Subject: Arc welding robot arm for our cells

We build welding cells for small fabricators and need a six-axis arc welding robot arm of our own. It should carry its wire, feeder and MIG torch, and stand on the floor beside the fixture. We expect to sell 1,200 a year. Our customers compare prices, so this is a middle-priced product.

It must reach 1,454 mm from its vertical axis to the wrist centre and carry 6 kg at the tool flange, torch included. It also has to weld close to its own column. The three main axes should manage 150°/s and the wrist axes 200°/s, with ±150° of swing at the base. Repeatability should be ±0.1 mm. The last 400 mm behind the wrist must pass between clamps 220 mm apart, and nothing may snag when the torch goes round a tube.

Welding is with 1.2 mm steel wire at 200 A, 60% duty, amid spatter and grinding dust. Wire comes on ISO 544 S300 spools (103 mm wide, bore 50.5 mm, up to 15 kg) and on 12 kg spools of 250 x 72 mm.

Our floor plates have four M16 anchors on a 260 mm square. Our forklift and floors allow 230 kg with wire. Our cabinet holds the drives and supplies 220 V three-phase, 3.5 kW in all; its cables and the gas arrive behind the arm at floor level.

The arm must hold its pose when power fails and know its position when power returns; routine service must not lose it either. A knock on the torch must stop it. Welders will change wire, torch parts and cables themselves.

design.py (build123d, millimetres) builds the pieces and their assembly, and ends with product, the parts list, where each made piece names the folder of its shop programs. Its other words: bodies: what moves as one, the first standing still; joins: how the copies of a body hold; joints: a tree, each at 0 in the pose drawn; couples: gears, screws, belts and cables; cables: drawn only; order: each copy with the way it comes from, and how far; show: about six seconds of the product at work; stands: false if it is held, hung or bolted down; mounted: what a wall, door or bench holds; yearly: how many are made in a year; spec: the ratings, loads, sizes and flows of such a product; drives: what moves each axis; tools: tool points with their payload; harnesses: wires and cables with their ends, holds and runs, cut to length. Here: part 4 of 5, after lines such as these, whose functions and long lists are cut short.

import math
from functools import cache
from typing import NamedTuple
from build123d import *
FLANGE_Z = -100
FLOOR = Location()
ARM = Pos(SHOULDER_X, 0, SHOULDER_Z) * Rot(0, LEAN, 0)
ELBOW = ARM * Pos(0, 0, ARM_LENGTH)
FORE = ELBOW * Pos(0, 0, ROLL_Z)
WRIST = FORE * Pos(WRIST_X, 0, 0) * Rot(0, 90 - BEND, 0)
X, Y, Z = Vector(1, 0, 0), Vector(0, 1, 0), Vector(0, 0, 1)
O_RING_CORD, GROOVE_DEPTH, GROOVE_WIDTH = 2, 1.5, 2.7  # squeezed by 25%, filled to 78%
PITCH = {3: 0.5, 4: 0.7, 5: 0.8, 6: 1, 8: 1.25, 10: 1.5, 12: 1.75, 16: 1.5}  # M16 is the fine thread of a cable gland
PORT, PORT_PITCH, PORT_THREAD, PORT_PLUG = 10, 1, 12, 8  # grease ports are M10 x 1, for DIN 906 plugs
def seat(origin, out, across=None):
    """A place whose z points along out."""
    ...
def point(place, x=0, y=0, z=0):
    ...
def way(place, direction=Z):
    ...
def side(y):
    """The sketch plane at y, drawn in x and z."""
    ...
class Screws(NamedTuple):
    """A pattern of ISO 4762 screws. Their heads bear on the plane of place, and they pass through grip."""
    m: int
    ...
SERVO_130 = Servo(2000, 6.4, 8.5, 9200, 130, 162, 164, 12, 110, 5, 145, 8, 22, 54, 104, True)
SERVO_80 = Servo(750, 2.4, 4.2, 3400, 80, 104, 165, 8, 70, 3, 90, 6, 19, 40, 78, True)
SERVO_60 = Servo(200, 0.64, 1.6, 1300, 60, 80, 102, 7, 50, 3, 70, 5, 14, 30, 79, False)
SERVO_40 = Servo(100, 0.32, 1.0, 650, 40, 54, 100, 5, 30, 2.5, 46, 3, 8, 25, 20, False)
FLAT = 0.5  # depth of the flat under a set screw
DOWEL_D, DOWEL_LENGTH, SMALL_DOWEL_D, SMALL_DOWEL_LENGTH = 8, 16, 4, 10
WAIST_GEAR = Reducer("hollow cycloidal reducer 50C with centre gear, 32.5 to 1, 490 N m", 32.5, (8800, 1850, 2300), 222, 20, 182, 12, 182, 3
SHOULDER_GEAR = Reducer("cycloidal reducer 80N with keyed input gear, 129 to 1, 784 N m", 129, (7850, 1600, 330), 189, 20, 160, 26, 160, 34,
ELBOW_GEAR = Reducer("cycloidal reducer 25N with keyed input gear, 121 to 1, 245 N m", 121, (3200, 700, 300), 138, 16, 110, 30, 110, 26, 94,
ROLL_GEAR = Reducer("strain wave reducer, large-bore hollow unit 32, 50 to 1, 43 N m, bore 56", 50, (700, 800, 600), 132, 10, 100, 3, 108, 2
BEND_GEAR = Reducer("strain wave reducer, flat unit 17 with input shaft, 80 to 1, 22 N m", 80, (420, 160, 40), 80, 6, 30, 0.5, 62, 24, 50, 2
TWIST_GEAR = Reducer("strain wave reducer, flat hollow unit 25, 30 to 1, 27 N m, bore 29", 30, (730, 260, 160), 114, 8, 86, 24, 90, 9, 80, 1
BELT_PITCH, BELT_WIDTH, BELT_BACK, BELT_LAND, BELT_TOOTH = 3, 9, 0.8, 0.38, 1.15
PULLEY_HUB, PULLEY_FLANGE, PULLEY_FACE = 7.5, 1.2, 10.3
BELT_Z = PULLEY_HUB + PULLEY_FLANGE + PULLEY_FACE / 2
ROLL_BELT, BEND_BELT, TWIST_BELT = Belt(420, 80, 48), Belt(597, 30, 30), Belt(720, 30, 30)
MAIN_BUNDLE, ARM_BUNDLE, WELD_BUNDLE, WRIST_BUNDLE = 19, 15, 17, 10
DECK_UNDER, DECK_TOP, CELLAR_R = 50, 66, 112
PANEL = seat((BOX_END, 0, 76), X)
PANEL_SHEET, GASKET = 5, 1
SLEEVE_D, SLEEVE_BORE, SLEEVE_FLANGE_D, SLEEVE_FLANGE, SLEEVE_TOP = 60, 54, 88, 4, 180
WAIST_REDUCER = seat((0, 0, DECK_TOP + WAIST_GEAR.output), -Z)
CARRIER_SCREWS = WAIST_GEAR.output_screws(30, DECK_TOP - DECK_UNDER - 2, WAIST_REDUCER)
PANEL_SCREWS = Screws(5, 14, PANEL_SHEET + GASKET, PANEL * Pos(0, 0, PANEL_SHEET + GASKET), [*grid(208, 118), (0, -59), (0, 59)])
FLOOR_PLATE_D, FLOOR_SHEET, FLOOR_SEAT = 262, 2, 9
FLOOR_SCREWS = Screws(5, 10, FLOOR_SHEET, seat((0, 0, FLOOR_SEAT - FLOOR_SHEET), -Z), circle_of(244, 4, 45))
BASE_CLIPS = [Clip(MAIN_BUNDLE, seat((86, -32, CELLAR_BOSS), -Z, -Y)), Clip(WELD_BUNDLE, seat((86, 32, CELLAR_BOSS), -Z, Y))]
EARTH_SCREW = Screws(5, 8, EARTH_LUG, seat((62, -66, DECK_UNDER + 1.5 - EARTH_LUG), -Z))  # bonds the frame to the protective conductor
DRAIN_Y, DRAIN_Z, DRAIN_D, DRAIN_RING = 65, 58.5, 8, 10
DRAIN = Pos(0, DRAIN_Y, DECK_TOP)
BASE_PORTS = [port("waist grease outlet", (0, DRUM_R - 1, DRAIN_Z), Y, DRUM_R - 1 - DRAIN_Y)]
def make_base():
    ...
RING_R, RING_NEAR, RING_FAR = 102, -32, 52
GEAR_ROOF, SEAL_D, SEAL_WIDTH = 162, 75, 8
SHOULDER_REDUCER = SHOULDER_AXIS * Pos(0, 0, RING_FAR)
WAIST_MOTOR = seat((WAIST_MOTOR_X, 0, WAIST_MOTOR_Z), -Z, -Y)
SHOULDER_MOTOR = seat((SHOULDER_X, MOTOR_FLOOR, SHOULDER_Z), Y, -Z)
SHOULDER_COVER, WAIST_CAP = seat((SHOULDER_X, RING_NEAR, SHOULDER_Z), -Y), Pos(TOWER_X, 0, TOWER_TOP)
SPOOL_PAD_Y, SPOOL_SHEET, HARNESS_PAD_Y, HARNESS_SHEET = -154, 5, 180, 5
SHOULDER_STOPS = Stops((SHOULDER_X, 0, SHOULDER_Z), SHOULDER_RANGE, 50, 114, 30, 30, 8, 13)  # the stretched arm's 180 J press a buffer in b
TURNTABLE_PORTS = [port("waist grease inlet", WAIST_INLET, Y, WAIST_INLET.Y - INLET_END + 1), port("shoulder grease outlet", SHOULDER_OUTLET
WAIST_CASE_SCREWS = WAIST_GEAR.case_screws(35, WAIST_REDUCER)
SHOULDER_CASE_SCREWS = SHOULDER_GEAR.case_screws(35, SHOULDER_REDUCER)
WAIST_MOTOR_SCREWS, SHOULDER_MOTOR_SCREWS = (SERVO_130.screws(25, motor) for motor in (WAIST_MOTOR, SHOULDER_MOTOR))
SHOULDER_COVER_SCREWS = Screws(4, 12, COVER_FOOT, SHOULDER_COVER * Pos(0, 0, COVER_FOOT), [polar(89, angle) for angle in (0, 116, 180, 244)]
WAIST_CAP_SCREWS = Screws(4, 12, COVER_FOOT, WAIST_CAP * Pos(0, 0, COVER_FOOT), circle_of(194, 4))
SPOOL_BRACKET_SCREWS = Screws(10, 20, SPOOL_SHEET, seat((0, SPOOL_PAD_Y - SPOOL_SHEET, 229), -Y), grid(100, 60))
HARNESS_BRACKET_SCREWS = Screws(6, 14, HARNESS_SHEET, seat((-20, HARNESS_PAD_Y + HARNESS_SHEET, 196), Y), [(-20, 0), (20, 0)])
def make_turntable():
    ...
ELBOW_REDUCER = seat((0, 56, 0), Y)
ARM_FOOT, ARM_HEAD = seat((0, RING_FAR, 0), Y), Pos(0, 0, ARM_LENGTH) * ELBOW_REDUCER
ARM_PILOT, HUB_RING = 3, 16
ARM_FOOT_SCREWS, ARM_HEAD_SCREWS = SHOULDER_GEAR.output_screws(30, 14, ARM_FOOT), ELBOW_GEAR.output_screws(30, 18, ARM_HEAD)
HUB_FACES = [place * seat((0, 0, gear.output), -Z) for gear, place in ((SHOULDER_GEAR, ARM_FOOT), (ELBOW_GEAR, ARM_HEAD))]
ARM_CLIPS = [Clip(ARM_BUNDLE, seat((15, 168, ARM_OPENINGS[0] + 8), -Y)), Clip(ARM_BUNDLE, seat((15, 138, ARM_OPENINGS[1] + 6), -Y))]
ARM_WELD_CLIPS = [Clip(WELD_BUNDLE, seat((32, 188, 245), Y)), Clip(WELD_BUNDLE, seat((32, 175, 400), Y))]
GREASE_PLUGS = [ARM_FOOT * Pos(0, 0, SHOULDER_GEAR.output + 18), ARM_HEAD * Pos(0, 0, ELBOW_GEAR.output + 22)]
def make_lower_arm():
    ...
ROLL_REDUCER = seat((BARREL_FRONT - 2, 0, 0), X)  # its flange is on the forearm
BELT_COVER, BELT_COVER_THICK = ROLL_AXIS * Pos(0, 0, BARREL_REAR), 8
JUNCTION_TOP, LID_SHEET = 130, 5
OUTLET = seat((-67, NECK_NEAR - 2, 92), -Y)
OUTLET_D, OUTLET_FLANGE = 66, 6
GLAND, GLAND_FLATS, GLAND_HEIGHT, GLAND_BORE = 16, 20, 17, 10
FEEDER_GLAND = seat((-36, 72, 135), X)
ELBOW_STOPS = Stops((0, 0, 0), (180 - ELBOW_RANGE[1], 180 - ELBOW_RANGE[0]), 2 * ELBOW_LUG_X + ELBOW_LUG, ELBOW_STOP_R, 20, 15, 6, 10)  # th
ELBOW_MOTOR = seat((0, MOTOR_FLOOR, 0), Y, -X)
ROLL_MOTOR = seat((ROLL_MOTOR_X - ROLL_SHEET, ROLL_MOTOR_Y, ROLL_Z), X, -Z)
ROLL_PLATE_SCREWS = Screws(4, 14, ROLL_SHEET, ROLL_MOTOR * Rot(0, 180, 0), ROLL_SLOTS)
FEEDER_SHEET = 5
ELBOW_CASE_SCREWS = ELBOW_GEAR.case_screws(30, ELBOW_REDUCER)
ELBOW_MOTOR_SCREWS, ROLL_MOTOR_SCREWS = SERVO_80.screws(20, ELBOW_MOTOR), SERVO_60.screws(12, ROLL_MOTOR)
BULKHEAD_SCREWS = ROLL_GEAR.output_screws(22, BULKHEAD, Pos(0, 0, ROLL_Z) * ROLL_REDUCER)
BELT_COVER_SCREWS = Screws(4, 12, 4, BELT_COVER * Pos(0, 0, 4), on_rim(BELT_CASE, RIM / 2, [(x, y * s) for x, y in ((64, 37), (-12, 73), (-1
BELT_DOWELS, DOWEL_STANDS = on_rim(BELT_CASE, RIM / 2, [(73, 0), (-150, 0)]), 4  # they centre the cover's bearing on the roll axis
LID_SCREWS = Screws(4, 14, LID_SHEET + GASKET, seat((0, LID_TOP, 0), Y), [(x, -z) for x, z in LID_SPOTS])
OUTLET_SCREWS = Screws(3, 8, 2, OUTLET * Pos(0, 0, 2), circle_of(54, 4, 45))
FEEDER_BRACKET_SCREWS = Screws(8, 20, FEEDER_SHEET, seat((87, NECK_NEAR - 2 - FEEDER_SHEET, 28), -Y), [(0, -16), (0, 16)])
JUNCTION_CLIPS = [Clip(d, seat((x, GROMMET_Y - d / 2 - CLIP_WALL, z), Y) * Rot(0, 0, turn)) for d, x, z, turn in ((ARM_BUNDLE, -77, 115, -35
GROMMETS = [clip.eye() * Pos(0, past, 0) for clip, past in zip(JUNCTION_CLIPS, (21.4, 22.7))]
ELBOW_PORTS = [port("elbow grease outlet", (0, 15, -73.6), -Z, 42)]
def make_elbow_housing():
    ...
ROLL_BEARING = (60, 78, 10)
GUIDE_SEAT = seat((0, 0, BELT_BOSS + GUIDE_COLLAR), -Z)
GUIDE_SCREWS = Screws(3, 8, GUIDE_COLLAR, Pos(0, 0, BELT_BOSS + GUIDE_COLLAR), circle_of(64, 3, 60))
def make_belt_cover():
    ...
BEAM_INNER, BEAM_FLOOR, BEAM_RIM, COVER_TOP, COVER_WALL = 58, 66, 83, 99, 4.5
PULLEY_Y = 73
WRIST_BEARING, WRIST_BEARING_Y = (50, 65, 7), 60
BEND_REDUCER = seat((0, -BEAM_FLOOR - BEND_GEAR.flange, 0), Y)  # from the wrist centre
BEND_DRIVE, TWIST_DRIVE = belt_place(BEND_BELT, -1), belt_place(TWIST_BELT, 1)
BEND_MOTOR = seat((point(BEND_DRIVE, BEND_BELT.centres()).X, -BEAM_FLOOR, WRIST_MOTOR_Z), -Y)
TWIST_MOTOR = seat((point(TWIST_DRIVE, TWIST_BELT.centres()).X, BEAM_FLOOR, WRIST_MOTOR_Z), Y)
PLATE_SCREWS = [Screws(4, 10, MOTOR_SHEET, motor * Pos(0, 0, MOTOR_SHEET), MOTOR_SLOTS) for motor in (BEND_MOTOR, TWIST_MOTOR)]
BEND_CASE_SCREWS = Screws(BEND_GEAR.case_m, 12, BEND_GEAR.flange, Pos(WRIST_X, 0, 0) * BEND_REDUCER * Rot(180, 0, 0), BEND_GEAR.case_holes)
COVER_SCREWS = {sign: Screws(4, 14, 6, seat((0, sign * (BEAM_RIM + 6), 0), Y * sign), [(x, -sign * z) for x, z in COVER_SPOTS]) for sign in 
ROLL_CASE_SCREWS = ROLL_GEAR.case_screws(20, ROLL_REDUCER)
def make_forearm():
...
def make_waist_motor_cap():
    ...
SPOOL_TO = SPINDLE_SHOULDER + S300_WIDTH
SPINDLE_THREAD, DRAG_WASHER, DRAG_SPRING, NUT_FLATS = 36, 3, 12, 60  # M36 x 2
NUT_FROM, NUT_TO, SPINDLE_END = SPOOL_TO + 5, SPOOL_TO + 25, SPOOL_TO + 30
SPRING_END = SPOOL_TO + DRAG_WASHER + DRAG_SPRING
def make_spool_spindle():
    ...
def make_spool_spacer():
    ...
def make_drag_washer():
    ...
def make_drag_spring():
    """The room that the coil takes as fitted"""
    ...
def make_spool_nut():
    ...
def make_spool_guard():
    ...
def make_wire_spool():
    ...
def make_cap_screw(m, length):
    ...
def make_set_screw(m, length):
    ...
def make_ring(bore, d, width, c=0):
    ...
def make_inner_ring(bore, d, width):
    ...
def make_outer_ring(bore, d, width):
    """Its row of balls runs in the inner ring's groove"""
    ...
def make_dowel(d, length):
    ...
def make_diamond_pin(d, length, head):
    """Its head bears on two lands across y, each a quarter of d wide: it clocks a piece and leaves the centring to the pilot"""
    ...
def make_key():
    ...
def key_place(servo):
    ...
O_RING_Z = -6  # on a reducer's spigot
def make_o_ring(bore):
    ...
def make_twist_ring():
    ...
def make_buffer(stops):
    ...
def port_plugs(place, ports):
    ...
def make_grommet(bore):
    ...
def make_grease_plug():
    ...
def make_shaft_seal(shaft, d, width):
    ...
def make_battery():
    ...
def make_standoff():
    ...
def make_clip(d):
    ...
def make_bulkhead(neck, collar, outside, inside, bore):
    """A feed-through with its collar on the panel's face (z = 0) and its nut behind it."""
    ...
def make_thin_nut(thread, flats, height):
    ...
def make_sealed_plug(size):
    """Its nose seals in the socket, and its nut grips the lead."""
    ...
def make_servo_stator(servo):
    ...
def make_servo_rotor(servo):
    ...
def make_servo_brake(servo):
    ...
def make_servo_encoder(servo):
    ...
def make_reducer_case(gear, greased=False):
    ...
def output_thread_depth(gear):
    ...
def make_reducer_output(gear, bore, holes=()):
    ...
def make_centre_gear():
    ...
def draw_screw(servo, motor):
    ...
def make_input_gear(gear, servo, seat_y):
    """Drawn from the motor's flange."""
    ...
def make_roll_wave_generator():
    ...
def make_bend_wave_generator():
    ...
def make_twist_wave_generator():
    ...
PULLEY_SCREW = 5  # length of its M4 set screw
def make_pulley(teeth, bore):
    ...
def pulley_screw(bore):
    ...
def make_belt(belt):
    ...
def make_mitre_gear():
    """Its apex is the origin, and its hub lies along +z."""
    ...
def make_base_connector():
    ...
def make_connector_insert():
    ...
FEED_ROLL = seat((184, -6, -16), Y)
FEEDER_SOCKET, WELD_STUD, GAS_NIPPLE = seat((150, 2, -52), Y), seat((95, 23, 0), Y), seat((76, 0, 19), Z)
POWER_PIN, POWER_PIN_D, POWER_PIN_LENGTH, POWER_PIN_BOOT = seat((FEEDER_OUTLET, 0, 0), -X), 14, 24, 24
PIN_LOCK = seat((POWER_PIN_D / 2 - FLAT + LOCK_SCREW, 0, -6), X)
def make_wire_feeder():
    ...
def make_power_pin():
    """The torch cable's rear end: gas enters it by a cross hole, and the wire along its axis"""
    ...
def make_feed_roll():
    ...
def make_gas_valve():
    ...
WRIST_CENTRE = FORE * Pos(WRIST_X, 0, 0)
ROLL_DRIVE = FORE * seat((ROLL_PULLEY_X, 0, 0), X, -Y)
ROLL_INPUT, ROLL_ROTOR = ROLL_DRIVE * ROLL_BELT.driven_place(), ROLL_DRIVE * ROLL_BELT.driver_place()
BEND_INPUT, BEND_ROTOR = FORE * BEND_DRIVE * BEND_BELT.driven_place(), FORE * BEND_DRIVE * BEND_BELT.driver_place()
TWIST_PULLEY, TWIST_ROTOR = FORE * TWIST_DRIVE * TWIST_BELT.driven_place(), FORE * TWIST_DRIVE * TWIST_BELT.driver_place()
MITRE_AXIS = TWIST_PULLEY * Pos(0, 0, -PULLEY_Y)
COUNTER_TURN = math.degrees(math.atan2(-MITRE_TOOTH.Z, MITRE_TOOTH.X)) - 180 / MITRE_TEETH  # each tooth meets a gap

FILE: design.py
COUNTER_AXIS = WRIST * Pos(0, COUNTER_Y, 0) * Rot(0, 0, COUNTER_TURN)
TWIST_INPUT = WRIST * Rot(0, 0, (180 - COUNTER_TURN * TWIST_PINION_TEETH) / TWIST_WHEEL_TEETH)
MITRE_GEARS = [MITRE_AXIS * Pos(0, 0, COUNTER_Y), COUNTER_AXIS * Rot(180, 0, 0)]
MITRE_BEARINGS = [MITRE_AXIS * Pos(0, 0, y) for y in (MITRE_Y, TRUNNION_END - MITRE_BEARING[2])]
SMALL_BEARINGS = [COUNTER_AXIS * Pos(0, 0, z) for z in (WRIST_ROOF, -MITRE_BACK - SMALL_BEARING[2])]
WRIST_BEARING_AT = WRIST_CENTRE * seat((0, WRIST_BEARING_Y, 0), Y)
WAIST_SHAFT_END = WAIST_MOTOR * Pos(0, 0, SERVO_130.shaft_length + 0.5)
END_WASHER = (6.4, 30, 3)
MOTORS = {"waist": (SERVO_130, 1, WAIST_MOTOR), "shoulder": (SERVO_130, 2, SHOULDER_MOTOR), "elbow": (SERVO_80, 1, ELBOW * ELBOW_MOTOR),
          "roll": (SERVO_60, 1, ELBOW * ROLL_MOTOR), "bend": (SERVO_40, 1, FORE * BEND_MOTOR), "twist": (SERVO_40, 2, FORE * TWIST_MOTOR)}
GLANDS = [ELBOW * OUTLET * Pos(0, 0, OUTLET_FLANGE), ELBOW * FEEDER_GLAND]
LOCK_SCREWS = [WRIST * seat((0, COUNTER_Y + LOCK_ROOT / 2 + LOCK_SCREW, LOCK_Z), Y), WRIST * SOCKET_LOCK, FORE * POWER_PIN * PIN_LOCK]
PORT_PLUGS = [*port_plugs(FLOOR, BASE_PORTS + TURNTABLE_PORTS), *port_plugs(ELBOW, ELBOW_PORTS), *port_plugs(WRIST, WRIST_PORTS)]
SMALL_DOWELS = [ELBOW * BELT_COVER * Pos(*spot, DOWEL_STANDS - SMALL_DOWEL_LENGTH) for spot in BELT_DOWELS]
FLANGE_DOWELS = [WRIST * small_dowel_place(FLANGE_DOWEL, FLANGE_TOP, Z), WRIST * small_dowel_place(SENSOR_DOWEL, FLANGE_Z, -Z)]
# Each sealed plug with its socket.
PLUGS = {f"{joint} {lead}": (f"{servo.plug()} plug-{axis % 3 * 2 + k + 1}", place * servo.socket(k)) for axis, (joint, (servo, _, place)) in enumerate(MOTORS.items()) for k, lead in enumerate(("power", "encoder"))}
PLUGS["feeder"] = ("Large plug-7", FORE * FEEDER_SOCKET)
# Each clip with its body.
CLIPS = {"Main clip-1": ("base", BASE_CLIPS[0]), "Weld clip-1": ("base", BASE_CLIPS[1]), "Battery clip-1": ("base", BATTERY_CLIP),
         "Arm clip-1": ("turntable", TABLE_CLIPS[0]), "Weld clip-2": ("turntable", TABLE_CLIPS[1]),
         "Arm clip-2": ("lower arm", ARM_CLIPS[0].at(ARM)), "Arm clip-3": ("lower arm", ARM_CLIPS[1].at(ARM)),
         "Weld clip-3": ("lower arm", ARM_WELD_CLIPS[0].at(ARM)), "Weld clip-4": ("lower arm", ARM_WELD_CLIPS[1].at(ARM)),
         "Arm clip-4": ("upper arm", JUNCTION_CLIPS[0].at(ELBOW)), "Wrist clip-1": ("upper arm", JUNCTION_CLIPS[1].at(ELBOW)), "Weld clip-5": ("upper arm", LID_CLIP.at(ELBOW))}
SCREWS = {
    "Carrier screw": [("base", CARRIER_SCREWS)], "Panel screw": [("base", PANEL_SCREWS)], "Floor plate screw": [("base", FLOOR_SCREWS)],
    "Connector screw": [("base", CONNECTOR_SCREWS)], "Hatch screw": [("base", HATCH_SCREWS)], "Board screw": [("base", BOARD_SCREWS)], "Earth screw": [("base", EARTH_SCREW)],
    "Waist case screw": [("turntable", WAIST_CASE_SCREWS)], "Waist motor screw": [("turntable", WAIST_MOTOR_SCREWS)], "Cap screw": [("turntable", WAIST_CAP_SCREWS)],
    "Pinion screw": [("waist rotor", Screws(6, 16, END_WASHER[2], WAIST_SHAFT_END * Pos(0, 0, END_WASHER[2])))],
    "Draw screw": [("shoulder rotor", draw_screw(SERVO_130, SHOULDER_MOTOR)), ("elbow rotor", draw_screw(SERVO_80, ELBOW * ELBOW_MOTOR))],
    "Shoulder case screw": [("turntable", SHOULDER_CASE_SCREWS)], "Shoulder motor screw": [("turntable", SHOULDER_MOTOR_SCREWS)], "Motor cover screw": [("turntable", SHOULDER_COVER_SCREWS)],
    "Harness bracket screw": [("turntable", HARNESS_BRACKET_SCREWS)], "Spool bracket screw": [("turntable", SPOOL_BRACKET_SCREWS)], "Spindle screw": [("turntable", SPINDLE_SCREWS.at(SPOOL))],
    "Arm foot screw": [("lower arm", ARM_FOOT_SCREWS.at(ARM))], "Arm head screw": [("lower arm", ARM_HEAD_SCREWS.at(ARM))],
    "Elbow case screw": [("upper arm", ELBOW_CASE_SCREWS.at(ELBOW))], "Elbow motor screw": [("upper arm", ELBOW_MOTOR_SCREWS.at(ELBOW))], "Roll motor screw": [("upper arm", ROLL_MOTOR_SCREWS.at(ELBOW))],
    "Roll plate screw": [("upper arm", ROLL_PLATE_SCREWS.at(ELBOW))], "Guide screw": [("upper arm", GUIDE_SCREWS.at(ELBOW * BELT_COVER))],
    "Bulkhead screw": [("upper arm", BULKHEAD_SCREWS.at(ELBOW))], "Belt cover screw": [("upper arm", BELT_COVER_SCREWS.at(ELBOW))], "Lid screw": [("upper arm", LID_SCREWS.at(ELBOW))],
    "Outlet screw": [("upper arm", OUTLET_SCREWS.at(ELBOW))], "Feeder bracket screw": [("upper arm", FEEDER_BRACKET_SCREWS.at(ELBOW))], "Shelf screw": [("upper arm", SHELF_SCREWS.at(FORE))],
    "Feeder screw": [("upper arm", FEEDER_SCREWS.at(FORE))], "Valve screw": [("upper arm", VALVE_SCREWS.at(FORE))],
    "Roll shaft screw": [("roll input", ROLL_SHAFT_SCREWS.at(ROLL_INPUT * Pos(0, 0, ROLL_SHAFT_X - ROLL_PULLEY_X)))],
    "Roll case screw": [("forearm", ROLL_CASE_SCREWS.at(FORE))], "Bend case screw": [("forearm", BEND_CASE_SCREWS.at(FORE))],
    "Wrist motor screw": [("forearm", WRIST_MOTOR_SCREWS.at(FORE * motor)) for motor in (BEND_MOTOR, TWIST_MOTOR)],
    "Motor plate screw": [("forearm", screws.at(FORE)) for screws in PLATE_SCREWS], "Forearm cover screw": [("forearm", screws.at(FORE)) for screws in COVER_SCREWS.values()],

    "Bend output screw": [("wrist", BEND_OUTPUT_SCREWS.at(WRIST))], "Trunnion screw": [("wrist", TRUNNION_SCREWS.at(WRIST))], "Twist case screw": [("wrist", TWIST_CASE_SCREWS.at(WRIST))],
    "Flange screw": [("tool", FLANGE_SCREWS.at(WRIST))], "Mount screw": [("tool", MOUNT_SCREWS.at(WRIST))], "Holder screw": [("tool", HOLDER_SCREWS.at(WRIST))], "Neck screw": [("tool", CLAMP_SCREW.at(WRIST))],
    "Clip screw": [(body, clip.screw()) for body, clip in CLIPS.values()]}


def screws(name):
    return [group.place * Pos(x, y, 0) * make_cap_screw(group.m, group.length) for _, group in SCREWS[name] for x, y in group.pattern]


def plugs(size):
    return [place * make_sealed_plug(size) for copy, place in PLUGS.values() if copy.startswith(size)]


def clips(name):
    return [clip.place * make_clip(clip.d) for copy, (_, clip) in CLIPS.items() if copy.startswith(name)]


def servos(size, make):
    return [place * make(servo) for servo, _, place in MOTORS.values() if servo == size]


if __name__ == "__main__":
    assembly = Compound(children=[
        FLOOR * make_base(),  # Base-1
        Pos(0, 0, DECK_TOP - SLEEVE_FLANGE) * make_cable_sleeve(),  # Cable sleeve-1
        Pos(0, 0, DECK_TOP - GROOVE_DEPTH / 2) * make_o_ring(SLEEVE_RING),  # Sleeve ring-1
        DRAIN * Pos(0, 0, -GROOVE_DEPTH / 2) * make_o_ring(DRAIN_RING),  # Drain ring-1
        *[place * make_set_screw(PORT, PORT_PLUG) for place in PORT_PLUGS],  # Port plug
        Pos(0, 0, FLOOR_SEAT - FLOOR_SHEET) * make_floor_plate(),  # Floor plate-1
        PANEL * make_connector_gasket(),  # Connector gasket-1
        PANEL * Pos(0, 0, GASKET) * make_connector_plate(),  # Connector plate-1
        CONNECTOR * make_base_connector(),  # Base connector-1
        CONNECTOR * make_connector_insert(),  # Connector insert-1
        WELD_TERMINAL * make_bulkhead(24, 32, 20, 22, 13),  # Welding terminal-1
        WELD_TERMINAL * Pos(0, 0, -PANEL_SHEET - 6) * make_thin_nut(24, 30, 6),  # Terminal nut-1
        GAS_INLET * make_bulkhead(14, 19, 16, 18, 6),  # Gas inlet-1
        GAS_INLET * Pos(0, 0, -PANEL_SHEET - 4) * make_thin_nut(14, 17, 4),  # Inlet nut-1
        HATCH * Pos(0, 0, -GASKET) * make_hatch_gasket(),  # Hatch gasket-1
        HATCH * make_battery_hatch(),  # Battery hatch-1
        *[BOARD * Pos(x, y, -STANDOFF) * make_standoff() for x, y in BOARD_HOLES],  # Standoff
        BOARD * make_battery_board(),  # Battery board-1
        BATTERY_CLIP.eye() * Rot(90, 0, 0) * make_battery(),  # Encoder battery-1

        FLOOR * make_turntable(),  # Turntable-1
        Pos(0, 0, GEAR_ROOF) * make_shaft_seal(SLEEVE_D, SEAL_D, SEAL_WIDTH),  # Sleeve seal-1
        WAIST_REDUCER * make_reducer_case(WAIST_GEAR, True),  # Waist reducer case-1
        WAIST_REDUCER * make_reducer_output(WAIST_GEAR, SLEEVE_D + 6, [(0, -DRAIN_Y, DRAIN_D, WAIST_GEAR.output)]),  # Waist reducer output-1
        WAIST_REDUCER * make_centre_gear(),  # Waist reducer input-1
        WAIST_REDUCER * Pos(0, 0, O_RING_Z) * make_o_ring(WAIST_GEAR.seal_bore()),  # Waist seal ring-1
        WAIST_SHAFT_END * Rot(180, 0, 0) * make_waist_pinion(),  # Waist pinion-1
        WAIST_SHAFT_END * make_ring(*END_WASHER),  # Pinion washer-1
        *servos(SERVO_130, make_servo_stator),  # Servo 130 stator
        *servos(SERVO_130, make_servo_rotor),  # Servo 130 rotor
        *servos(SERVO_130, make_servo_brake),  # Servo 130 brake
        *servos(SERVO_130, make_servo_encoder),  # Servo 130 encoder
        *[place * key_place(servo) * make_key() for servo, _, place in MOTORS.values() if servo.angled],  # Motor key
        *[place * Pos(0, 0, GROOVE_DEPTH / 2) * make_o_ring(SERVO_130.pilot) for place in (WAIST_MOTOR, SHOULDER_MOTOR)],  # Large motor ring
        WAIST_CAP * make_waist_motor_cap(),  # Waist motor cap-1
        SHOULDER_REDUCER * make_reducer_case(SHOULDER_GEAR, True),  # Shoulder reducer case-1
        ARM * ARM_FOOT * make_reducer_output(SHOULDER_GEAR, 12),  # Shoulder reducer output-1
        SHOULDER_MOTOR * make_input_gear(SHOULDER_GEAR, SERVO_130, RING_FAR),  # Shoulder reducer input-1
        SHOULDER_REDUCER * Pos(0, 0, O_RING_Z) * make_o_ring(SHOULDER_GEAR.seal_bore()),  # Shoulder seal ring-1
        SHOULDER_COVER * make_shoulder_motor_cover(),  # Shoulder motor cover-1
        HARNESS_PLATE * make_harness_bracket(),  # Harness bracket-1
        *[place * make_buffer(SHOULDER_STOPS) for place in SHOULDER_STOPS.seats()],  # Shoulder buffer
        *[place * seat((0, gear.dowel, gear.output + DOWEL_LENGTH / 2), -Z, Y) * make_diamond_pin(DOWEL_D, DOWEL_LENGTH, DOWEL_LENGTH / 2) for gear, place in ((WAIST_GEAR, WAIST_REDUCER), (SHOULDER_GEAR, ARM * ARM_FOOT), (ELBOW_GEAR, ARM * ARM_HEAD))],  # Dowel

        ARM * make_lower_arm(),  # Lower arm-1
        *[ARM * face * Pos(0, 0, -GROOVE_DEPTH / 2) * make_o_ring(HUB_RING) for face in HUB_FACES],  # Hub ring
        *[ARM * place * make_grease_plug() for place in GREASE_PLUGS],  # Grease plug

        ELBOW * make_elbow_housing(),  # Elbow housing-1
        ELBOW * ELBOW_REDUCER * make_reducer_case(ELBOW_GEAR, True),  # Elbow reducer case-1
        ARM * ARM_HEAD * make_reducer_output(ELBOW_GEAR, 12),  # Elbow reducer output-1
        ELBOW * ELBOW_MOTOR * make_input_gear(ELBOW_GEAR, SERVO_80, ELBOW_REDUCER.position.Y),  # Elbow reducer input-1
        ELBOW * ELBOW_REDUCER * Pos(0, 0, O_RING_Z) * make_o_ring(ELBOW_GEAR.seal_bore()),  # Elbow seal ring-1
        ELBOW * ELBOW_MOTOR * Pos(0, 0, GROOVE_DEPTH / 2) * make_o_ring(SERVO_80.pilot),  # Small motor ring-1
        *servos(SERVO_80, make_servo_stator),  # Servo 80 stator
        *servos(SERVO_80, make_servo_rotor),  # Servo 80 rotor
        *servos(SERVO_80, make_servo_brake),  # Servo 80 brake
        *servos(SERVO_80, make_servo_encoder),  # Servo 80 encoder
        ELBOW * OUTLET * make_cable_outlet(),  # Cable outlet-1
        *[place * make_bulkhead(GLAND, GLAND_FLATS, GLAND_HEIGHT, 7, GLAND_BORE) for place in GLANDS],  # Cable gland
        ELBOW * LID * make_junction_lid(),  # Junction lid-1
        ELBOW * LID * Pos(0, 0, LID_SHEET) * make_lid_gasket(),  # Lid gasket-1
        ELBOW * GROMMETS[0] * make_grommet(ARM_BUNDLE),  # Arm grommet-1
        ELBOW * GROMMETS[1] * make_grommet(WRIST_BUNDLE),  # Wrist grommet-1
        *[ELBOW * place * make_buffer(ELBOW_STOPS) for place in ELBOW_STOPS.seats()],  # Elbow buffer
        *servos(SERVO_60, make_servo_stator),  # Servo 60 stator
        ELBOW * ROLL_MOTOR * make_roll_plate(),  # Roll plate-1
        ROLL_ROTOR * Pos(0, 0, ROLL_MOTOR.position.X - ROLL_PULLEY_X) * make_servo_rotor(SERVO_60),  # Servo 60 rotor-1
        *servos(SERVO_60, make_servo_brake),  # Servo 60 brake
        *servos(SERVO_60, make_servo_encoder),  # Servo 60 encoder
        ROLL_ROTOR * make_pulley(ROLL_BELT.driver, SERVO_60.shaft),  # Pulley 48-1
        ROLL_INPUT * make_pulley(ROLL_BELT.driven, ROLL_SHAFT_D),  # Pulley 80-1
        ROLL_DRIVE * Pos(0, 0, BELT_Z - BELT_WIDTH / 2) * make_belt(ROLL_BELT),  # Roll belt-1
        ROLL_INPUT * Pos(0, 0, ROLL_SHAFT_X - ROLL_PULLEY_X) * make_roll_shaft(),  # Roll shaft-1
        ELBOW * BELT_COVER * make_inner_ring(*ROLL_BEARING),  # Roll bearing inner ring-1
        ELBOW * BELT_COVER * make_outer_ring(*ROLL_BEARING),  # Roll bearing outer ring-1
        ELBOW * BELT_COVER * make_belt_cover(),  # Belt cover-1
        *[place * make_dowel(SMALL_DOWEL_D, SMALL_DOWEL_LENGTH) for place in SMALL_DOWELS],  # Small dowel
        ELBOW * BELT_COVER * GUIDE_SEAT * make_guide_tube(),  # Guide tube-1
        FORE * ROLL_REDUCER * make_reducer_case(ROLL_GEAR),  # Roll reducer case-1
        FORE * ROLL_REDUCER * make_reducer_output(ROLL_GEAR, ROLL_GEAR.input_d),  # Roll reducer output-1
        ROLL_INPUT * Pos(0, 0, ROLL_REDUCER.position.X - ROLL_PULLEY_X) * make_roll_wave_generator(),  # Roll reducer input-1

        FORE * make_forearm(),  # Forearm-1
        FORE * make_left_cover(),  # Left cover-1
        FORE * make_right_cover(),  # Right cover-1
        *[FORE * side(y).location * make_cover_gasket() for y in (-BEAM_RIM, BEAM_RIM + GASKET)],  # Cover gasket
        *servos(SERVO_40, make_servo_stator),  # Servo 40 stator
        *[place * Pos(0, 0, BEAM_FLOOR - PULLEY_Y) * make_servo_rotor(SERVO_40) for place in (BEND_ROTOR, TWIST_ROTOR)],  # Servo 40 rotor
        *servos(SERVO_40, make_servo_brake),  # Servo 40 brake
        *servos(SERVO_40, make_servo_encoder),  # Servo 40 encoder
        *[FORE * motor * make_motor_plate() for motor in (BEND_MOTOR, TWIST_MOTOR)],  # Motor plate
        *[place * make_pulley(BEND_BELT.driver, SERVO_40.shaft) for place in (BEND_ROTOR, TWIST_ROTOR, BEND_INPUT, TWIST_PULLEY)],  # Pulley 30
        *[place * pulley_screw(bore) * make_set_screw(4, PULLEY_SCREW) for place, bore in ((ROLL_ROTOR, 14), (ROLL_INPUT, ROLL_SHAFT_D), (BEND_ROTOR, 8), (TWIST_ROTOR, 8), (BEND_INPUT, 8), (TWIST_PULLEY, 8))],  # Pulley screw
        FORE * BEND_DRIVE * Pos(0, 0, BELT_Z - BELT_WIDTH / 2) * make_belt(BEND_BELT),  # Bend belt-1
        FORE * TWIST_DRIVE * Pos(0, 0, BELT_Z - BELT_WIDTH / 2) * make_belt(TWIST_BELT),  # Twist belt-1
        WRIST_CENTRE * BEND_REDUCER * make_reducer_case(BEND_GEAR),  # Bend reducer case-1
        WRIST * BEND_REDUCER * make_reducer_output(BEND_GEAR, 0),  # Bend reducer output-1
        BEND_INPUT * seat((0, 0, BEAM_FLOOR + BEND_GEAR.flange - PULLEY_Y), -Z) * make_bend_wave_generator(),  # Bend reducer input-1
        WRIST_BEARING_AT * make_inner_ring(*WRIST_BEARING),  # Wrist bearing inner ring-1
        WRIST_BEARING_AT * make_outer_ring(*WRIST_BEARING),  # Wrist bearing outer ring-1

        WRIST * make_wrist_body(),  # Wrist body-1
        WRIST * seat((0, 0, 0), Y) * make_trunnion(),  # Trunnion-1
        MITRE_AXIS * make_mitre_shaft(),  # Mitre shaft-1
        COUNTER_AXIS * make_bearing_cartridge(),  # Bearing cartridge-1
        *[place * make_set_screw(4, LOCK_SCREW) for place in LOCK_SCREWS],  # Lock screw
        COUNTER_AXIS * make_pinion_shaft(),  # Pinion shaft-1
        *[place * make_inner_ring(*SMALL_BEARING) for place in SMALL_BEARINGS],  # Small bearing inner ring
        *[place * make_outer_ring(*SMALL_BEARING) for place in SMALL_BEARINGS],  # Small bearing outer ring
        *[place * make_inner_ring(*MITRE_BEARING) for place in MITRE_BEARINGS],  # Mitre bearing inner ring
        *[place * make_outer_ring(*MITRE_BEARING) for place in MITRE_BEARINGS],  # Mitre bearing outer ring
        *[place * make_mitre_gear() for place in MITRE_GEARS],  # Mitre gear
        *[place * seat((SMALL_BEARING[0] / 2 - FLAT + 4, 0, MITRE_BACK - MITRE_SCREW), X) * make_set_screw(3, 4) for place in MITRE_GEARS],  # Mitre screw
        TWIST_INPUT * make_twist_wheel(),  # Twist wheel-1
        WRIST * TWIST_REDUCER * make_reducer_case(TWIST_GEAR),  # Twist reducer case-1
        WRIST * TWIST_REDUCER * make_reducer_output(TWIST_GEAR, LINER_D + 1, [(FLANGE_DOWEL[0], -FLANGE_DOWEL[1], SMALL_DOWEL_D, 5)]),  # Twist reducer output-1
        TWIST_INPUT * TWIST_REDUCER * make_twist_wave_generator(),  # Twist reducer input-1
        WRIST * Pos(0, 0, WRIST_FACE + GROOVE_DEPTH / 2) * make_twist_ring(),  # Twist ring-1
        WRIST * Pos(0, 0, WRIST_ROOF) * make_shaft_seal(*TWIST_SEAL),  # Twist seal-1
        WRIST * seat((0, 0, LINER_LAND + LINER_COLLAR), -Z) * make_wrist_liner(),  # Wrist liner-1

        WRIST * make_tool_flange(),  # Tool flange-1
        *[place * make_diamond_pin(SMALL_DOWEL_D, SMALL_DOWEL_LENGTH, DOWEL_STANDS) for place in FLANGE_DOWELS],  # Flange dowel
        WRIST * small_dowel_place(HOLDER_DOWEL, SENSOR_END, Z) * make_diamond_pin(SMALL_DOWEL_D, SMALL_DOWEL_LENGTH, DOWEL_STANDS),  # Holder dowel-1
        WRIST * make_shock_sensor(),  # Shock sensor-1
        WRIST * make_sensor_plate(),  # Sensor plate-1
        WRIST * make_torch_holder(),  # Torch holder-1
        WRIST * make_cable_socket(),  # Cable socket-1
        WRIST * make_socket_sleeve(),  # Socket sleeve-1
        WRIST * Pos(0, 0, SOCKET_RING_Z) * make_o_ring(CONDUCTOR_D - 0.5),  # Socket ring-1
        WRIST * make_torch_neck(),  # Torch neck-1
        WRIST * make_neck_insulation(),  # Neck insulation-1
        WRIST * make_neck_conductor(),  # Neck conductor-1
        WRIST * NECK_END * make_nozzle_seat(),  # Nozzle seat-1
        WRIST * make_neck_liner(),  # Neck liner-1
        WRIST * NECK_END * make_gas_diffuser(),  # Gas diffuser-1
        WRIST * NECK_END * Pos(0, 0, TIP_FROM) * make_contact_tip(),  # Contact tip-1
        WRIST * NECK_END * make_gas_nozzle(),  # Gas nozzle-1

        FORE * FEEDER_PLATE * make_feeder_bracket(),  # Feeder bracket-1
        FORE * SHELF * make_feeder_shelf(),  # Feeder shelf-1
        FORE * make_wire_feeder(),  # Wire feeder-1
        FORE * FEED_ROLL * make_feed_roll(),  # Feed roll-1
        FORE * POWER_PIN * make_power_pin(),  # Power pin-1
        FORE * VALVE * make_gas_valve(),  # Gas valve-1
        SPOOL_PLATE * make_spool_bracket(),  # Spool bracket-1
        SPOOL * make_spool_guard(),  # Spool guard-1
        SPOOL * make_spool_spindle(),  # Spool spindle-1
        SPOOL * make_spool_spacer(),  # Spool spacer-1
        SPOOL * make_wire_spool(),  # Wire spool-1
        SPOOL * Pos(0, 0, SPOOL_TO) * make_drag_washer(),  # Drag washer-1
        SPOOL * Pos(0, 0, SPOOL_TO + DRAG_WASHER) * make_drag_spring(),  # Drag spring-1
        SPOOL * make_spool_nut(),  # Spool nut-1
        CONDUIT_FITTING * make_bulkhead(16, 34, 14, 14, 5),  # Conduit fitting-1
        CONDUIT_FITTING * Pos(0, 0, -SPOOL_SHEET - 6) * make_thin_nut(16, 22, 6),  # Conduit nut-1

        *plugs("Large"),  # Large plug
        *plugs("Small"),  # Small plug
        *clips("Main clip"),  # Main clip
        *clips("Arm clip"),  # Arm clip
        *clips("Weld clip"),  # Weld clip
        *clips("Wrist clip"),  # Wrist clip
        *clips("Battery clip"),  # Battery clip
        *screws("Carrier screw"),  # Carrier screw
        *screws("Panel screw"),  # Panel screw
        *screws("Floor plate screw"),  # Floor plate screw
        *screws("Connector screw"),  # Connector screw
        *screws("Hatch screw"),  # Hatch screw
        *screws("Board screw"),  # Board screw
        *screws("Earth screw"),  # Earth screw
        *screws("Waist case screw"),  # Waist case screw
        *screws("Waist motor screw"),  # Waist motor screw
        *screws("Cap screw"),  # Cap screw
        *screws("Pinion screw"),  # Pinion screw
        *screws("Draw screw"),  # Draw screw
        *screws("Shoulder case screw"),  # Shoulder case screw
        *screws("Shoulder motor screw"),  # Shoulder motor screw
        *screws("Motor cover screw"),  # Motor cover screw
        *screws("Harness bracket screw"),  # Harness bracket screw
        *screws("Spool bracket screw"),  # Spool bracket screw
        *screws("Spindle screw"),  # Spindle screw
        *screws("Arm foot screw"),  # Arm foot screw
        *screws("Arm head screw"),  # Arm head screw
        *screws("Elbow case screw"),  # Elbow case screw
        *screws("Elbow motor screw"),  # Elbow motor screw
        *screws("Roll motor screw"),  # Roll motor screw
        *screws("Roll plate screw"),  # Roll plate screw
        *screws("Guide screw"),  # Guide screw
        *screws("Bulkhead screw"),  # Bulkhead screw
        *screws("Belt cover screw"),  # Belt cover screw
        *screws("Lid screw"),  # Lid screw
        *screws("Outlet screw"),  # Outlet screw
        *screws("Feeder bracket screw"),  # Feeder bracket screw
        *screws("Shelf screw"),  # Shelf screw
        *screws("Feeder screw"),  # Feeder screw
        *screws("Valve screw"),  # Valve screw
        *screws("Roll shaft screw"),  # Roll shaft screw
        *screws("Roll case screw"),  # Roll case screw
        *screws("Bend case screw"),  # Bend case screw
        *screws("Wrist motor screw"),  # Wrist motor screw
        *screws("Motor plate screw"),  # Motor plate screw
        *screws("Forearm cover screw"),  # Forearm cover screw
        *screws("Bend output screw"),  # Bend output screw
        *screws("Trunnion screw"),  # Trunnion screw
        *screws("Twist case screw"),  # Twist case screw
        *screws("Flange screw"),  # Flange screw
        *screws("Mount screw"),  # Mount screw
        *screws("Holder screw"),  # Holder screw
        *screws("Neck screw"),  # Neck screw
        *screws("Clip screw"),  # Clip screw
    ])


# ---------------------------------------------------------------- parts list
BLUE, BLACK = "#1f62b8 paint", "#26262a paint"
# The iron is GJS-500-7, and the A356 castings come from the foundry in the T6 temper.
IRON, CAST_ALU, ALU, STEEL, ACETAL, GEAR_STEEL = "ductile iron", "aluminium A356", "aluminium 6061-T6", "mild steel S235", "acetal (POM)", "alloy steel 42CrMo4"
MADE = {
    "Base": (IRON, BLUE), "Turntable": (IRON, BLUE), "Lower arm": (IRON, BLUE), "Elbow housing": (CAST_ALU, BLUE), "Belt cover": (CAST_ALU, BLUE),
    "Forearm": (CAST_ALU, BLUE), "Left cover": (CAST_ALU, BLUE), "Right cover": (CAST_ALU, BLUE), "Wrist body": (CAST_ALU, BLUE),
    "Waist motor cap": ("ABS V0", "black plastic"), "Shoulder motor cover": ("ABS V0", "black plastic"), "Spool guard": ("PC", "#6a6a70 clear"),
    "Floor plate": (STEEL, "zinc steel"), "Connector plate": (STEEL, BLUE), "Battery hatch": (STEEL, BLUE), "Junction lid": (STEEL, BLUE), "Motor plate": (STEEL, "zinc steel"), "Harness bracket": (STEEL, BLACK),
    "Roll plate": (STEEL, BLACK), "Drag washer": (STEEL, "zinc steel"), "Feeder bracket": (STEEL, BLACK), "Feeder shelf": (STEEL, BLACK), "Spool bracket": (STEEL, BLACK),
    "Connector gasket": ("rubber NBR", "black rubber"), "Cover gasket": ("rubber NBR", "#1a4f98 plastic"),
    "Lid gasket": ("rubber NBR", "black rubber"), "Hatch gasket": ("rubber NBR", "black rubber"), "Battery board": ("FR4", "green plastic"),
    "Cable sleeve": ("steel C45", "steel"), "Waist pinion": ("case-hardening steel 16MnCr5", "steel"), "Roll shaft": ("steel C45", "steel"), "Guide tube": (ALU, "aluminium"),
    "Cable outlet": (ACETAL, "black plastic"), "Trunnion": ("steel C45", "steel"), "Bearing cartridge": ("steel C45", "steel"), "Mitre shaft": (GEAR_STEEL, "steel"),
    "Pinion shaft": (GEAR_STEEL, "steel"), "Twist wheel": (GEAR_STEEL, "steel"), "Wrist liner": (ACETAL, "black plastic"), "Tool flange": ("steel C45", "blackened steel"),
    "Torch holder": (ALU, BLACK), "Gas diffuser": ("brass C360", "brass"), "Gas nozzle": ("copper", "nickel"),
    "Spool spindle": (ACETAL, "#343436 plastic"), "Spool spacer": (ACETAL, "#343436 plastic"), "Spool nut": (ACETAL, "#343436 plastic"), "Drag spring": ("spring steel", "steel")}
REDUCERS = {"Waist": WAIST_GEAR, "Shoulder": SHOULDER_GEAR, "Elbow": ELBOW_GEAR, "Roll": ROLL_GEAR, "Bend": BEND_GEAR, "Twist": TWIST_GEAR}


def xyz(vector):
    return [round(v, 4) for v in vector]


def thread(d, start, end, male=False, pitch=None):
    return {"male": male, "d": d, "pitch": pitch or PITCH[d], "from": xyz(start), "to": xyz(end)}


def bought(name, material, finish, grams, *threads, **more):
    return {"bought": name, "material": material, "finish": finish, "grams": round(grams, 1), **({"threads": list(threads)} if threads else {}), **more}


def each(name, first=1, last=None):
    last = last or sum(len(group.pattern) for _, group in SCREWS[name])
    return [f"{name}-{k}" for k in range(first, last + 1)]


def servo_part(joint, part):
    return f"Servo {MOTORS[joint][0].frame} {part}-{MOTORS[joint][1]}"


def servo_parts(joint, parts=("stator", "brake", "encoder", "rotor")):
    return [servo_part(joint, part) for part in parts]


def reducer_parts(name):
    return [f"{name} reducer {part}-1" for part in ("case", "output", "input")]


def rings(name, k=1):
    return [f"{name} bearing {which} ring-{k}" for which in ("inner", "outer")]


pieces = {name: {"folder": name.lower().replace(" ", "_"), "material": material, "finish": finish} for name, (material, finish) in MADE.items()}
pieces["Gas diffuser"]["threads"] = [thread(DIFFUSER_THREAD, Z * DIFFUSER_FROM, Z * (DIFFUSER_FROM + DIFFUSER_TAPPED), False, 1)]
pieces["Gas nozzle"]["threads"] = [thread(NOZZLE_THREAD, Z * NOZZLE_FROM, Z * (NOZZLE_FROM + NOZZLE_TAPPED), False, 1)]
pieces["Spool spindle"]["threads"] = [thread(SPINDLE_THREAD, Z * SPINDLE_END, Z * NUT_FROM, True, 2)]
pieces["Spool nut"]["threads"] = [thread(SPINDLE_THREAD, Z * SPRING_END, Z * NUT_TO, False, 2)]
pieces |= {name: {"bought": f"ISO4762 M{groups[0][1].m}x{groups[0][1].length}", "finish": "blackened steel"} for name, groups in SCREWS.items()}
pieces |= {copy[:-2]: bought(f"rubber-lined steel cable clip for {clip.d} mm, M5", "zinc steel", "black rubber", clip.d / 2) for copy, (_, clip) in CLIPS.items()}
for size in (SERVO_130, SERVO_80, SERVO_60, SERVO_40):
    sold_as = f"AC servo motor {size.frame} frame, 220 V {size.watts} W, {size.torque} N m, with shaft seal, 24 V holding brake and 17-bit absolute encoder"
    shaft_thread = [thread(6, Z * size.shaft_length, Z * (size.shaft_length - 18))] if size.angled else []
    pieces[f"Servo {size.frame} stator"] = bought(sold_as, "steel", BLACK, size.grams * 0.6)
    pieces[f"Servo {size.frame} rotor"] = bought(sold_as, "steel", "steel", size.grams * 0.22, *shaft_thread)
    pieces[f"Servo {size.frame} brake"] = bought(sold_as, "steel", "zinc steel", size.grams * 0.15)
    pieces[f"Servo {size.frame} encoder"] = bought(sold_as, "PBT-GF30", "black plastic", size.grams * 0.03)
for axis_name, unit in REDUCERS.items():
    output_threads = [thread(unit.output_m, (x, y, unit.output), (x, y, unit.output - output_thread_depth(unit))) for x, y in unit.output_holes]
    input_threads = [thread(3, (x, y, ROLL_INPUT_END), (x, y, ROLL_INPUT_END - 7)) for x, y in ROLL_SHAFT_SCREWS.pattern if unit is ROLL_GEAR]
    pieces[f"{axis_name} reducer case"] = bought(unit.name, "alloy steel", BLUE if unit.dowel else "blackened steel", unit.grams[0])
    pieces[f"{axis_name} reducer output"] = bought(unit.name, "bearing steel", "steel", unit.grams[1], *output_threads)
    pieces[f"{axis_name} reducer input"] = bought(unit.name, "alloy steel", "steel", unit.grams[2], *input_threads)
    if unit in (WAIST_GEAR, SHOULDER_GEAR, ELBOW_GEAR):
        pieces[f"{axis_name} seal ring"] = {"bought": f"ORING {unit.seal_bore():g}x{O_RING_CORD}"}
pieces |= {name: {"bought": f"ORING {bore}x{O_RING_CORD}"} for name, bore in (("Large motor ring", SERVO_130.pilot), ("Small motor ring", SERVO_80.pilot), ("Sleeve ring", SLEEVE_RING),
                                                                              ("Drain ring", DRAIN_RING), ("Hub ring", HUB_RING), ("Socket ring", CONDUCTOR_D - 0.5))}

for bearing_name, sizes, grams in (("Roll", ROLL_BEARING, 104), ("Wrist", WRIST_BEARING, 52)):
    pieces |= {copy[:-2]: bought("thin section bearing {} x {} x {}, radial, sealed".format(*sizes), "bearing steel", "steel", grams * share) for copy, share in zip(rings(bearing_name), (0.25, 0.75))}
FEEDER_NAME = "wire feeder with 24 V 80 W disc gear motor, encoder and insulating foot"
CONNECTOR_NAME = "heavy-duty connector 16B, bulkhead housing with two levers, modular insert: 6 contacts 40 A, 25 of 10 A, 36 of 4 A, screen clamps, leading earth contact"
NECK_NAME = "MIG swan neck, 30 degrees, air-cooled, 250 A, with insulated outer tube and keyed collar"
SENSOR_NAME = "torch shock sensor for hollow wrists, sprung, with normally closed contact, 24 V"
TORCH_SOCKET_NAME = "insulated neck socket of the MIG torch cable, crimped on, with louvred contact band"
pieces |= {
    "Small bearing inner ring": {"bought": "BEARING 688"}, "Small bearing outer ring": {"bought": "BEARING 688"},
    "Mitre bearing inner ring": {"bought": "BEARING 698"}, "Mitre bearing outer ring": {"bought": "BEARING 698"},
    "Small dowel": {"bought": f"ISO2338 {SMALL_DOWEL_D}x{SMALL_DOWEL_LENGTH}"},
    **{name: bought(f"diamond locating pin {d} x {length}, straight, hardened, press-fit shank p6", "steel", "steel", grams)
       for name, d, length, grams in (("Dowel", DOWEL_D, DOWEL_LENGTH, 5.2), ("Flange dowel", SMALL_DOWEL_D, SMALL_DOWEL_LENGTH, 0.8), ("Holder dowel", SMALL_DOWEL_D, SMALL_DOWEL_LENGTH, 0.8))},
    "Pulley screw": {"bought": f"ISO4026 M4x{PULLEY_SCREW}"}, "Mitre screw": {"bought": "ISO4026 M3x4"}, "Lock screw": {"bought": f"ISO4026 M4x{LOCK_SCREW}"},
    "Motor key": bought("DIN6885 A shaft key 6x6x20", "steel", "steel", 5),
    "Pinion washer": bought("shaft end washer 6.4 x 30 x 3", "steel", "steel", 16),
    "Twist seal": bought("rotary shaft seal 35 x 42 x 4, fkm", "rubber FKM", "black rubber", 4), "Twist ring": bought("O-ring, nbr, 2 cord, 93 bore", "rubber NBR", "black rubber", 1.2),
    "Port plug": bought("DIN906 screw plug M10 x 1, hexagon socket 5", "steel", "zinc steel", 3, thread(PORT, Z * 0, Z * -PORT_PLUG, True, PORT_PITCH)),
    **{f"{name} grommet": bought(f"split slide-in cable grommet 21 x 21 for {d} mm", "rubber NBR", "black rubber", 6) for name, d in (("Arm", ARM_BUNDLE), ("Wrist", WRIST_BUNDLE))},
    "Large plug": bought("sealed servo plug IP65, large shell, screened, with cable clamp and coded insert", "PBT-GF30", "black plastic", 9),
    "Small plug": bought("sealed servo plug IP65, small shell, screened, with cable clamp and coded insert", "PBT-GF30", "black plastic", 4),
    "Sleeve seal": bought("rotary shaft seal 60 x 75 x 8, type A, nbr", "rubber NBR", "black rubber", 22),
    "Grease plug": bought("screw plug M10 with collar and captive sealing ring, hexagon socket 5", "steel", "zinc steel", 7, thread(10, Z * 0, Z * -8, True)),
    **{f"{name} buffer": bought(f"stop buffer {stops.d} x {stops.height}, polyurethane 92 Shore A on a steel plate, M{stops.m} stud", "steel", "black rubber", grams, thread(stops.m, Z * 0, Z * -stops.stud, True))
       for name, stops, grams in (("Shoulder", SHOULDER_STOPS, 42), ("Elbow", ELBOW_STOPS, 13))},
    "Standoff": bought("male-female hexagon standoff M3 x 8 + 5, brass", "brass", "brass", 1.5, thread(3, Z * 0, Z * -PANEL_SHEET, True), thread(3, Z * STANDOFF, Z * 2)),
    "Encoder battery": bought("lithium encoder battery ER18505 3.6 V with lead", "steel", "#7a3fa0 plastic", 30),
    "Base connector": bought(CONNECTOR_NAME, "aluminium", "light grey paint", 210), "Connector insert": bought(CONNECTOR_NAME, "PC", "grey plastic", 95),
    "Welding terminal": bought("insulated welding panel socket 35-50, 400 A, M24 x 1.5", "brass", "black plastic", 110, thread(24, Z * 0, Z * -20, True, 1.5)),
    "Terminal nut": bought("panel nut M24 x 1.5", "brass", "brass", 15, thread(24, Z * 0, Z * 6, False, 1.5)),
    "Gas inlet": bought("push-in bulkhead fitting, 6 mm tube, M14 x 1", "brass", "nickel", 24, thread(14, Z * 0, Z * -16, True, 1)),
    "Inlet nut": bought("panel nut M14 x 1", "brass", "nickel", 3, thread(14, Z * 0, Z * 4, False, 1)),
    "Conduit fitting": bought("wire conduit bulkhead coupling M16 x 1.5 with insulating guide bush", "steel", "chrome", 95, thread(16, Z * 0, Z * -13, True, 1.5)),
    "Cable gland": bought("strain relief gland M16 x 1.5 for 5 to 10 mm, polyamide", "PA6", "black plastic", 4, thread(GLAND, Z * 0, Z * -6, True)),
    "Conduit nut": bought("panel nut M16 x 1.5", "steel", "zinc steel", 10, thread(16, Z * 0, Z * 6, False, 1.5)),
    "Mitre gear": bought("mitre bevel gear, module 1, 20 teeth, bore 8, hardened", "steel", "steel", 16, thread(3, (4, 0, MITRE_BACK - MITRE_SCREW), (8, 0, MITRE_BACK - MITRE_SCREW))),
    **{f"Pulley {teeth}": bought(f"timing pulley HTD 3M, {teeth} teeth, 9 mm belt, bored {bore}", "aluminium 6061", "aluminium", grams, thread(4, (bore / 2, 0, PULLEY_HUB / 2), (bore / 2 + PULLEY_SCREW, 0, PULLEY_HUB / 2)))
       for teeth, bore, grams in ((30, 8, 22), (48, 14, 54), (80, ROLL_SHAFT_D, 70))},
    **{f"{name} belt": bought(f"timing belt round-tooth 3 mm, 9 wide, endless, {belt.length} long, {belt.length // BELT_PITCH} teeth", "rubber", "black rubber", belt.length / 50, flexible=True)
       for name, belt in (("Roll", ROLL_BELT), ("Bend", BEND_BELT), ("Twist", TWIST_BELT))},
    "Neck liner": bought("MIG torch neck liner 1.8 x 3.8 for 1.2 wire, close-wound steel hose with funnel head", "steel", "steel", 18, flexible=True),
    "Shock sensor": bought(SENSOR_NAME, "aluminium", BLACK, 520),
    "Sensor plate": bought(SENSOR_NAME, "steel", BLACK, 230, *[thread(HOLDER_SCREWS.m, spot, spot + Z * 6.5) for spot in HOLDER_SCREWS.spots(HOLDER_SCREWS.grip)]),
    "Torch neck": bought(NECK_NAME, "steel", "blackened steel", 180), "Neck insulation": bought(NECK_NAME, "PTFE", "white plastic", 17),
    "Neck conductor": bought(NECK_NAME, "copper", "copper", 105, thread(DIFFUSER_THREAD, point(NECK_END, z=DIFFUSER_FROM), point(NECK_END, z=DIFFUSER_FROM + DIFFUSER_STUB), True, 1)),
    "Nozzle seat": bought(NECK_NAME, "brass", "brass", 31, thread(NOZZLE_THREAD, Z * NOZZLE_FROM, Z * SEAT_END, True, 1)),
    "Cable socket": bought(TORCH_SOCKET_NAME, "brass", "brass", 66), "Socket sleeve": bought(TORCH_SOCKET_NAME, "PBT-GF30", "black plastic", 18),
    "Power pin": bought("power pin of the MIG torch cable, crimped on, with strain relief", "brass", "black plastic", 60),
    "Contact tip": bought("MIG contact tip M6 for 1.2 wire", "copper", "copper", 13, thread(6, Z * 0, Z * -TIP_STUB, True)),
    "Wire feeder": bought(FEEDER_NAME, "aluminium", "#9a9a9e paint", 3300, *[thread(6, spot, spot + Z * 10.5) for spot in FEEDER_SCREWS.spots(FEEDER_SHEET)],
                          thread(4, point(POWER_PIN * PIN_LOCK), point(POWER_PIN * PIN_LOCK, z=FLAT - LOCK_SCREW))),
    "Feed roll": bought(FEEDER_NAME, "steel", "steel", 55),
    "Gas valve": bought("shielding gas solenoid valve 2/2, 24 V 5 W, 6 mm tube", "brass", "#38383a plastic", 160, *[thread(4, (x, y, 0), (x, y, 8)) for x, y in VALVE_SCREWS.pattern]),
    "Wire spool": bought("spool of 1.2 steel welding wire, 250 across, bore 50.5", "steel", "#3a3a3c plastic", 12000)}

FIXED = ("stator", "brake", "encoder")
SENSOR_PARTS, SOCKET_PARTS, NECK_PARTS = ["Shock sensor-1", "Sensor plate-1"], ["Cable socket-1", "Socket sleeve-1"], ["Torch neck-1", "Neck insulation-1", "Neck conductor-1", "Nozzle seat-1"]
bodies = {
    "base": ["Base-1"],
    "turntable": ["Turntable-1", *each("Large motor ring", 1, 2), "Sleeve seal-1", "Waist reducer case-1", "Waist seal ring-1", *servo_parts("waist", FIXED), "Waist motor cap-1", "Shoulder reducer case-1", "Shoulder seal ring-1",
                  *servo_parts("shoulder", FIXED), "Shoulder motor cover-1", "Harness bracket-1", *each("Shoulder buffer", 1, 2), *each("Port plug", 2, 3), *each("Large plug", 1, 4),
                  "Spool bracket-1", "Spool guard-1", "Spool spindle-1", "Spool spacer-1", "Drag washer-1", "Drag spring-1", "Spool nut-1", "Conduit fitting-1", "Conduit nut-1"],
    "lower arm": ["Lower arm-1", "Shoulder reducer output-1", "Elbow reducer output-1", *each("Dowel", 2, 3), *each("Grease plug", 1, 2), *each("Hub ring", 1, 2)],
    "upper arm": ["Elbow housing-1", "Small motor ring-1", "Elbow reducer case-1", "Elbow seal ring-1", *servo_parts("elbow", FIXED), *servo_parts("roll", FIXED), *each("Elbow buffer", 1, 2), "Cable outlet-1", *each("Cable gland", 1, 2),
                  "Junction lid-1", "Lid gasket-1", "Arm grommet-1", "Wrist grommet-1", "Port plug-4", *each("Large plug", 5, 7), *each("Small plug", 1, 2), *each("Small dowel", 1, 2), "Power pin-1", "Lock screw-3",
                  "Roll plate-1", "Roll belt-1", "Roll bearing outer ring-1", "Belt cover-1", "Guide tube-1", "Roll reducer output-1", "Feeder bracket-1", "Feeder shelf-1", "Wire feeder-1", "Gas valve-1"],
    "forearm": ["Forearm-1", "Roll reducer case-1", "Left cover-1", "Right cover-1", *each("Cover gasket", 1, 2), *servo_parts("bend", FIXED), *servo_parts("twist", FIXED), *each("Motor plate", 1, 2),
                "Bend belt-1", "Twist belt-1", "Bend reducer case-1", "Wrist bearing outer ring-1", *each("Small plug", 3, 6)],
    "wrist": ["Wrist body-1", "Bend reducer output-1", "Wrist bearing inner ring-1", "Trunnion-1", "Bearing cartridge-1", "Lock screw-1", *each("Small bearing outer ring", 1, 2), *each("Mitre bearing outer ring", 1, 2),
              "Twist reducer case-1", "Twist ring-1", "Twist seal-1", "Wrist liner-1", *each("Port plug", 5, 7)],
    "tool": ["Tool flange-1", "Twist reducer output-1", *each("Flange dowel", 1, 2), *SENSOR_PARTS, "Torch holder-1", "Holder dowel-1", *SOCKET_PARTS, "Socket ring-1", "Lock screw-2", *NECK_PARTS,
             "Neck liner-1", "Gas diffuser-1", "Contact tip-1", "Gas nozzle-1"],
    "waist input": ["Waist reducer input-1"],
    "waist rotor": [servo_part("waist", "rotor"), "Motor key-1", "Waist pinion-1", "Pinion washer-1"],
    "shoulder rotor": [servo_part("shoulder", "rotor"), "Motor key-2", "Shoulder reducer input-1"],
    "elbow rotor": [servo_part("elbow", "rotor"), "Motor key-3", "Elbow reducer input-1"],
    "roll input": ["Roll reducer input-1", "Roll shaft-1", "Pulley 80-1", "Pulley screw-2", "Roll bearing inner ring-1"],
    "roll rotor": [servo_part("roll", "rotor"), "Pulley 48-1", "Pulley screw-1"],
    "bend input": ["Bend reducer input-1", "Pulley 30-3", "Pulley screw-5"],
    "bend rotor": [servo_part("bend", "rotor"), "Pulley 30-1", "Pulley screw-3"],
    "twist input": ["Twist reducer input-1", "Twist wheel-1"],
    "pinion shaft": ["Pinion shaft-1", "Mitre gear-2", "Mitre screw-2", *each("Small bearing inner ring", 1, 2)],
    "mitre shaft": ["Mitre shaft-1", "Mitre gear-1", "Mitre screw-1", *each("Mitre bearing inner ring", 1, 2), "Pulley 30-4", "Pulley screw-6"],
    "twist rotor": [servo_part("twist", "rotor"), "Pulley 30-2", "Pulley screw-4"],
    "feed roll": ["Feed roll-1"], "spool": ["Wire spool-1"]}
for screw_name, groups in SCREWS.items():
    for copy, carrier in zip(each(screw_name), [body for body, group in groups for _ in group.pattern]):
        bodies[carrier].append(copy)
for copy, (carrier, _) in CLIPS.items():
    bodies[carrier].append(copy)


def hinge(name, on, place, moves=None, **more):
    return {"name": name, "type": "hinge", "on": on, "moves": moves or name, "at": xyz(place.position), "axis": list(way(place)), **more}
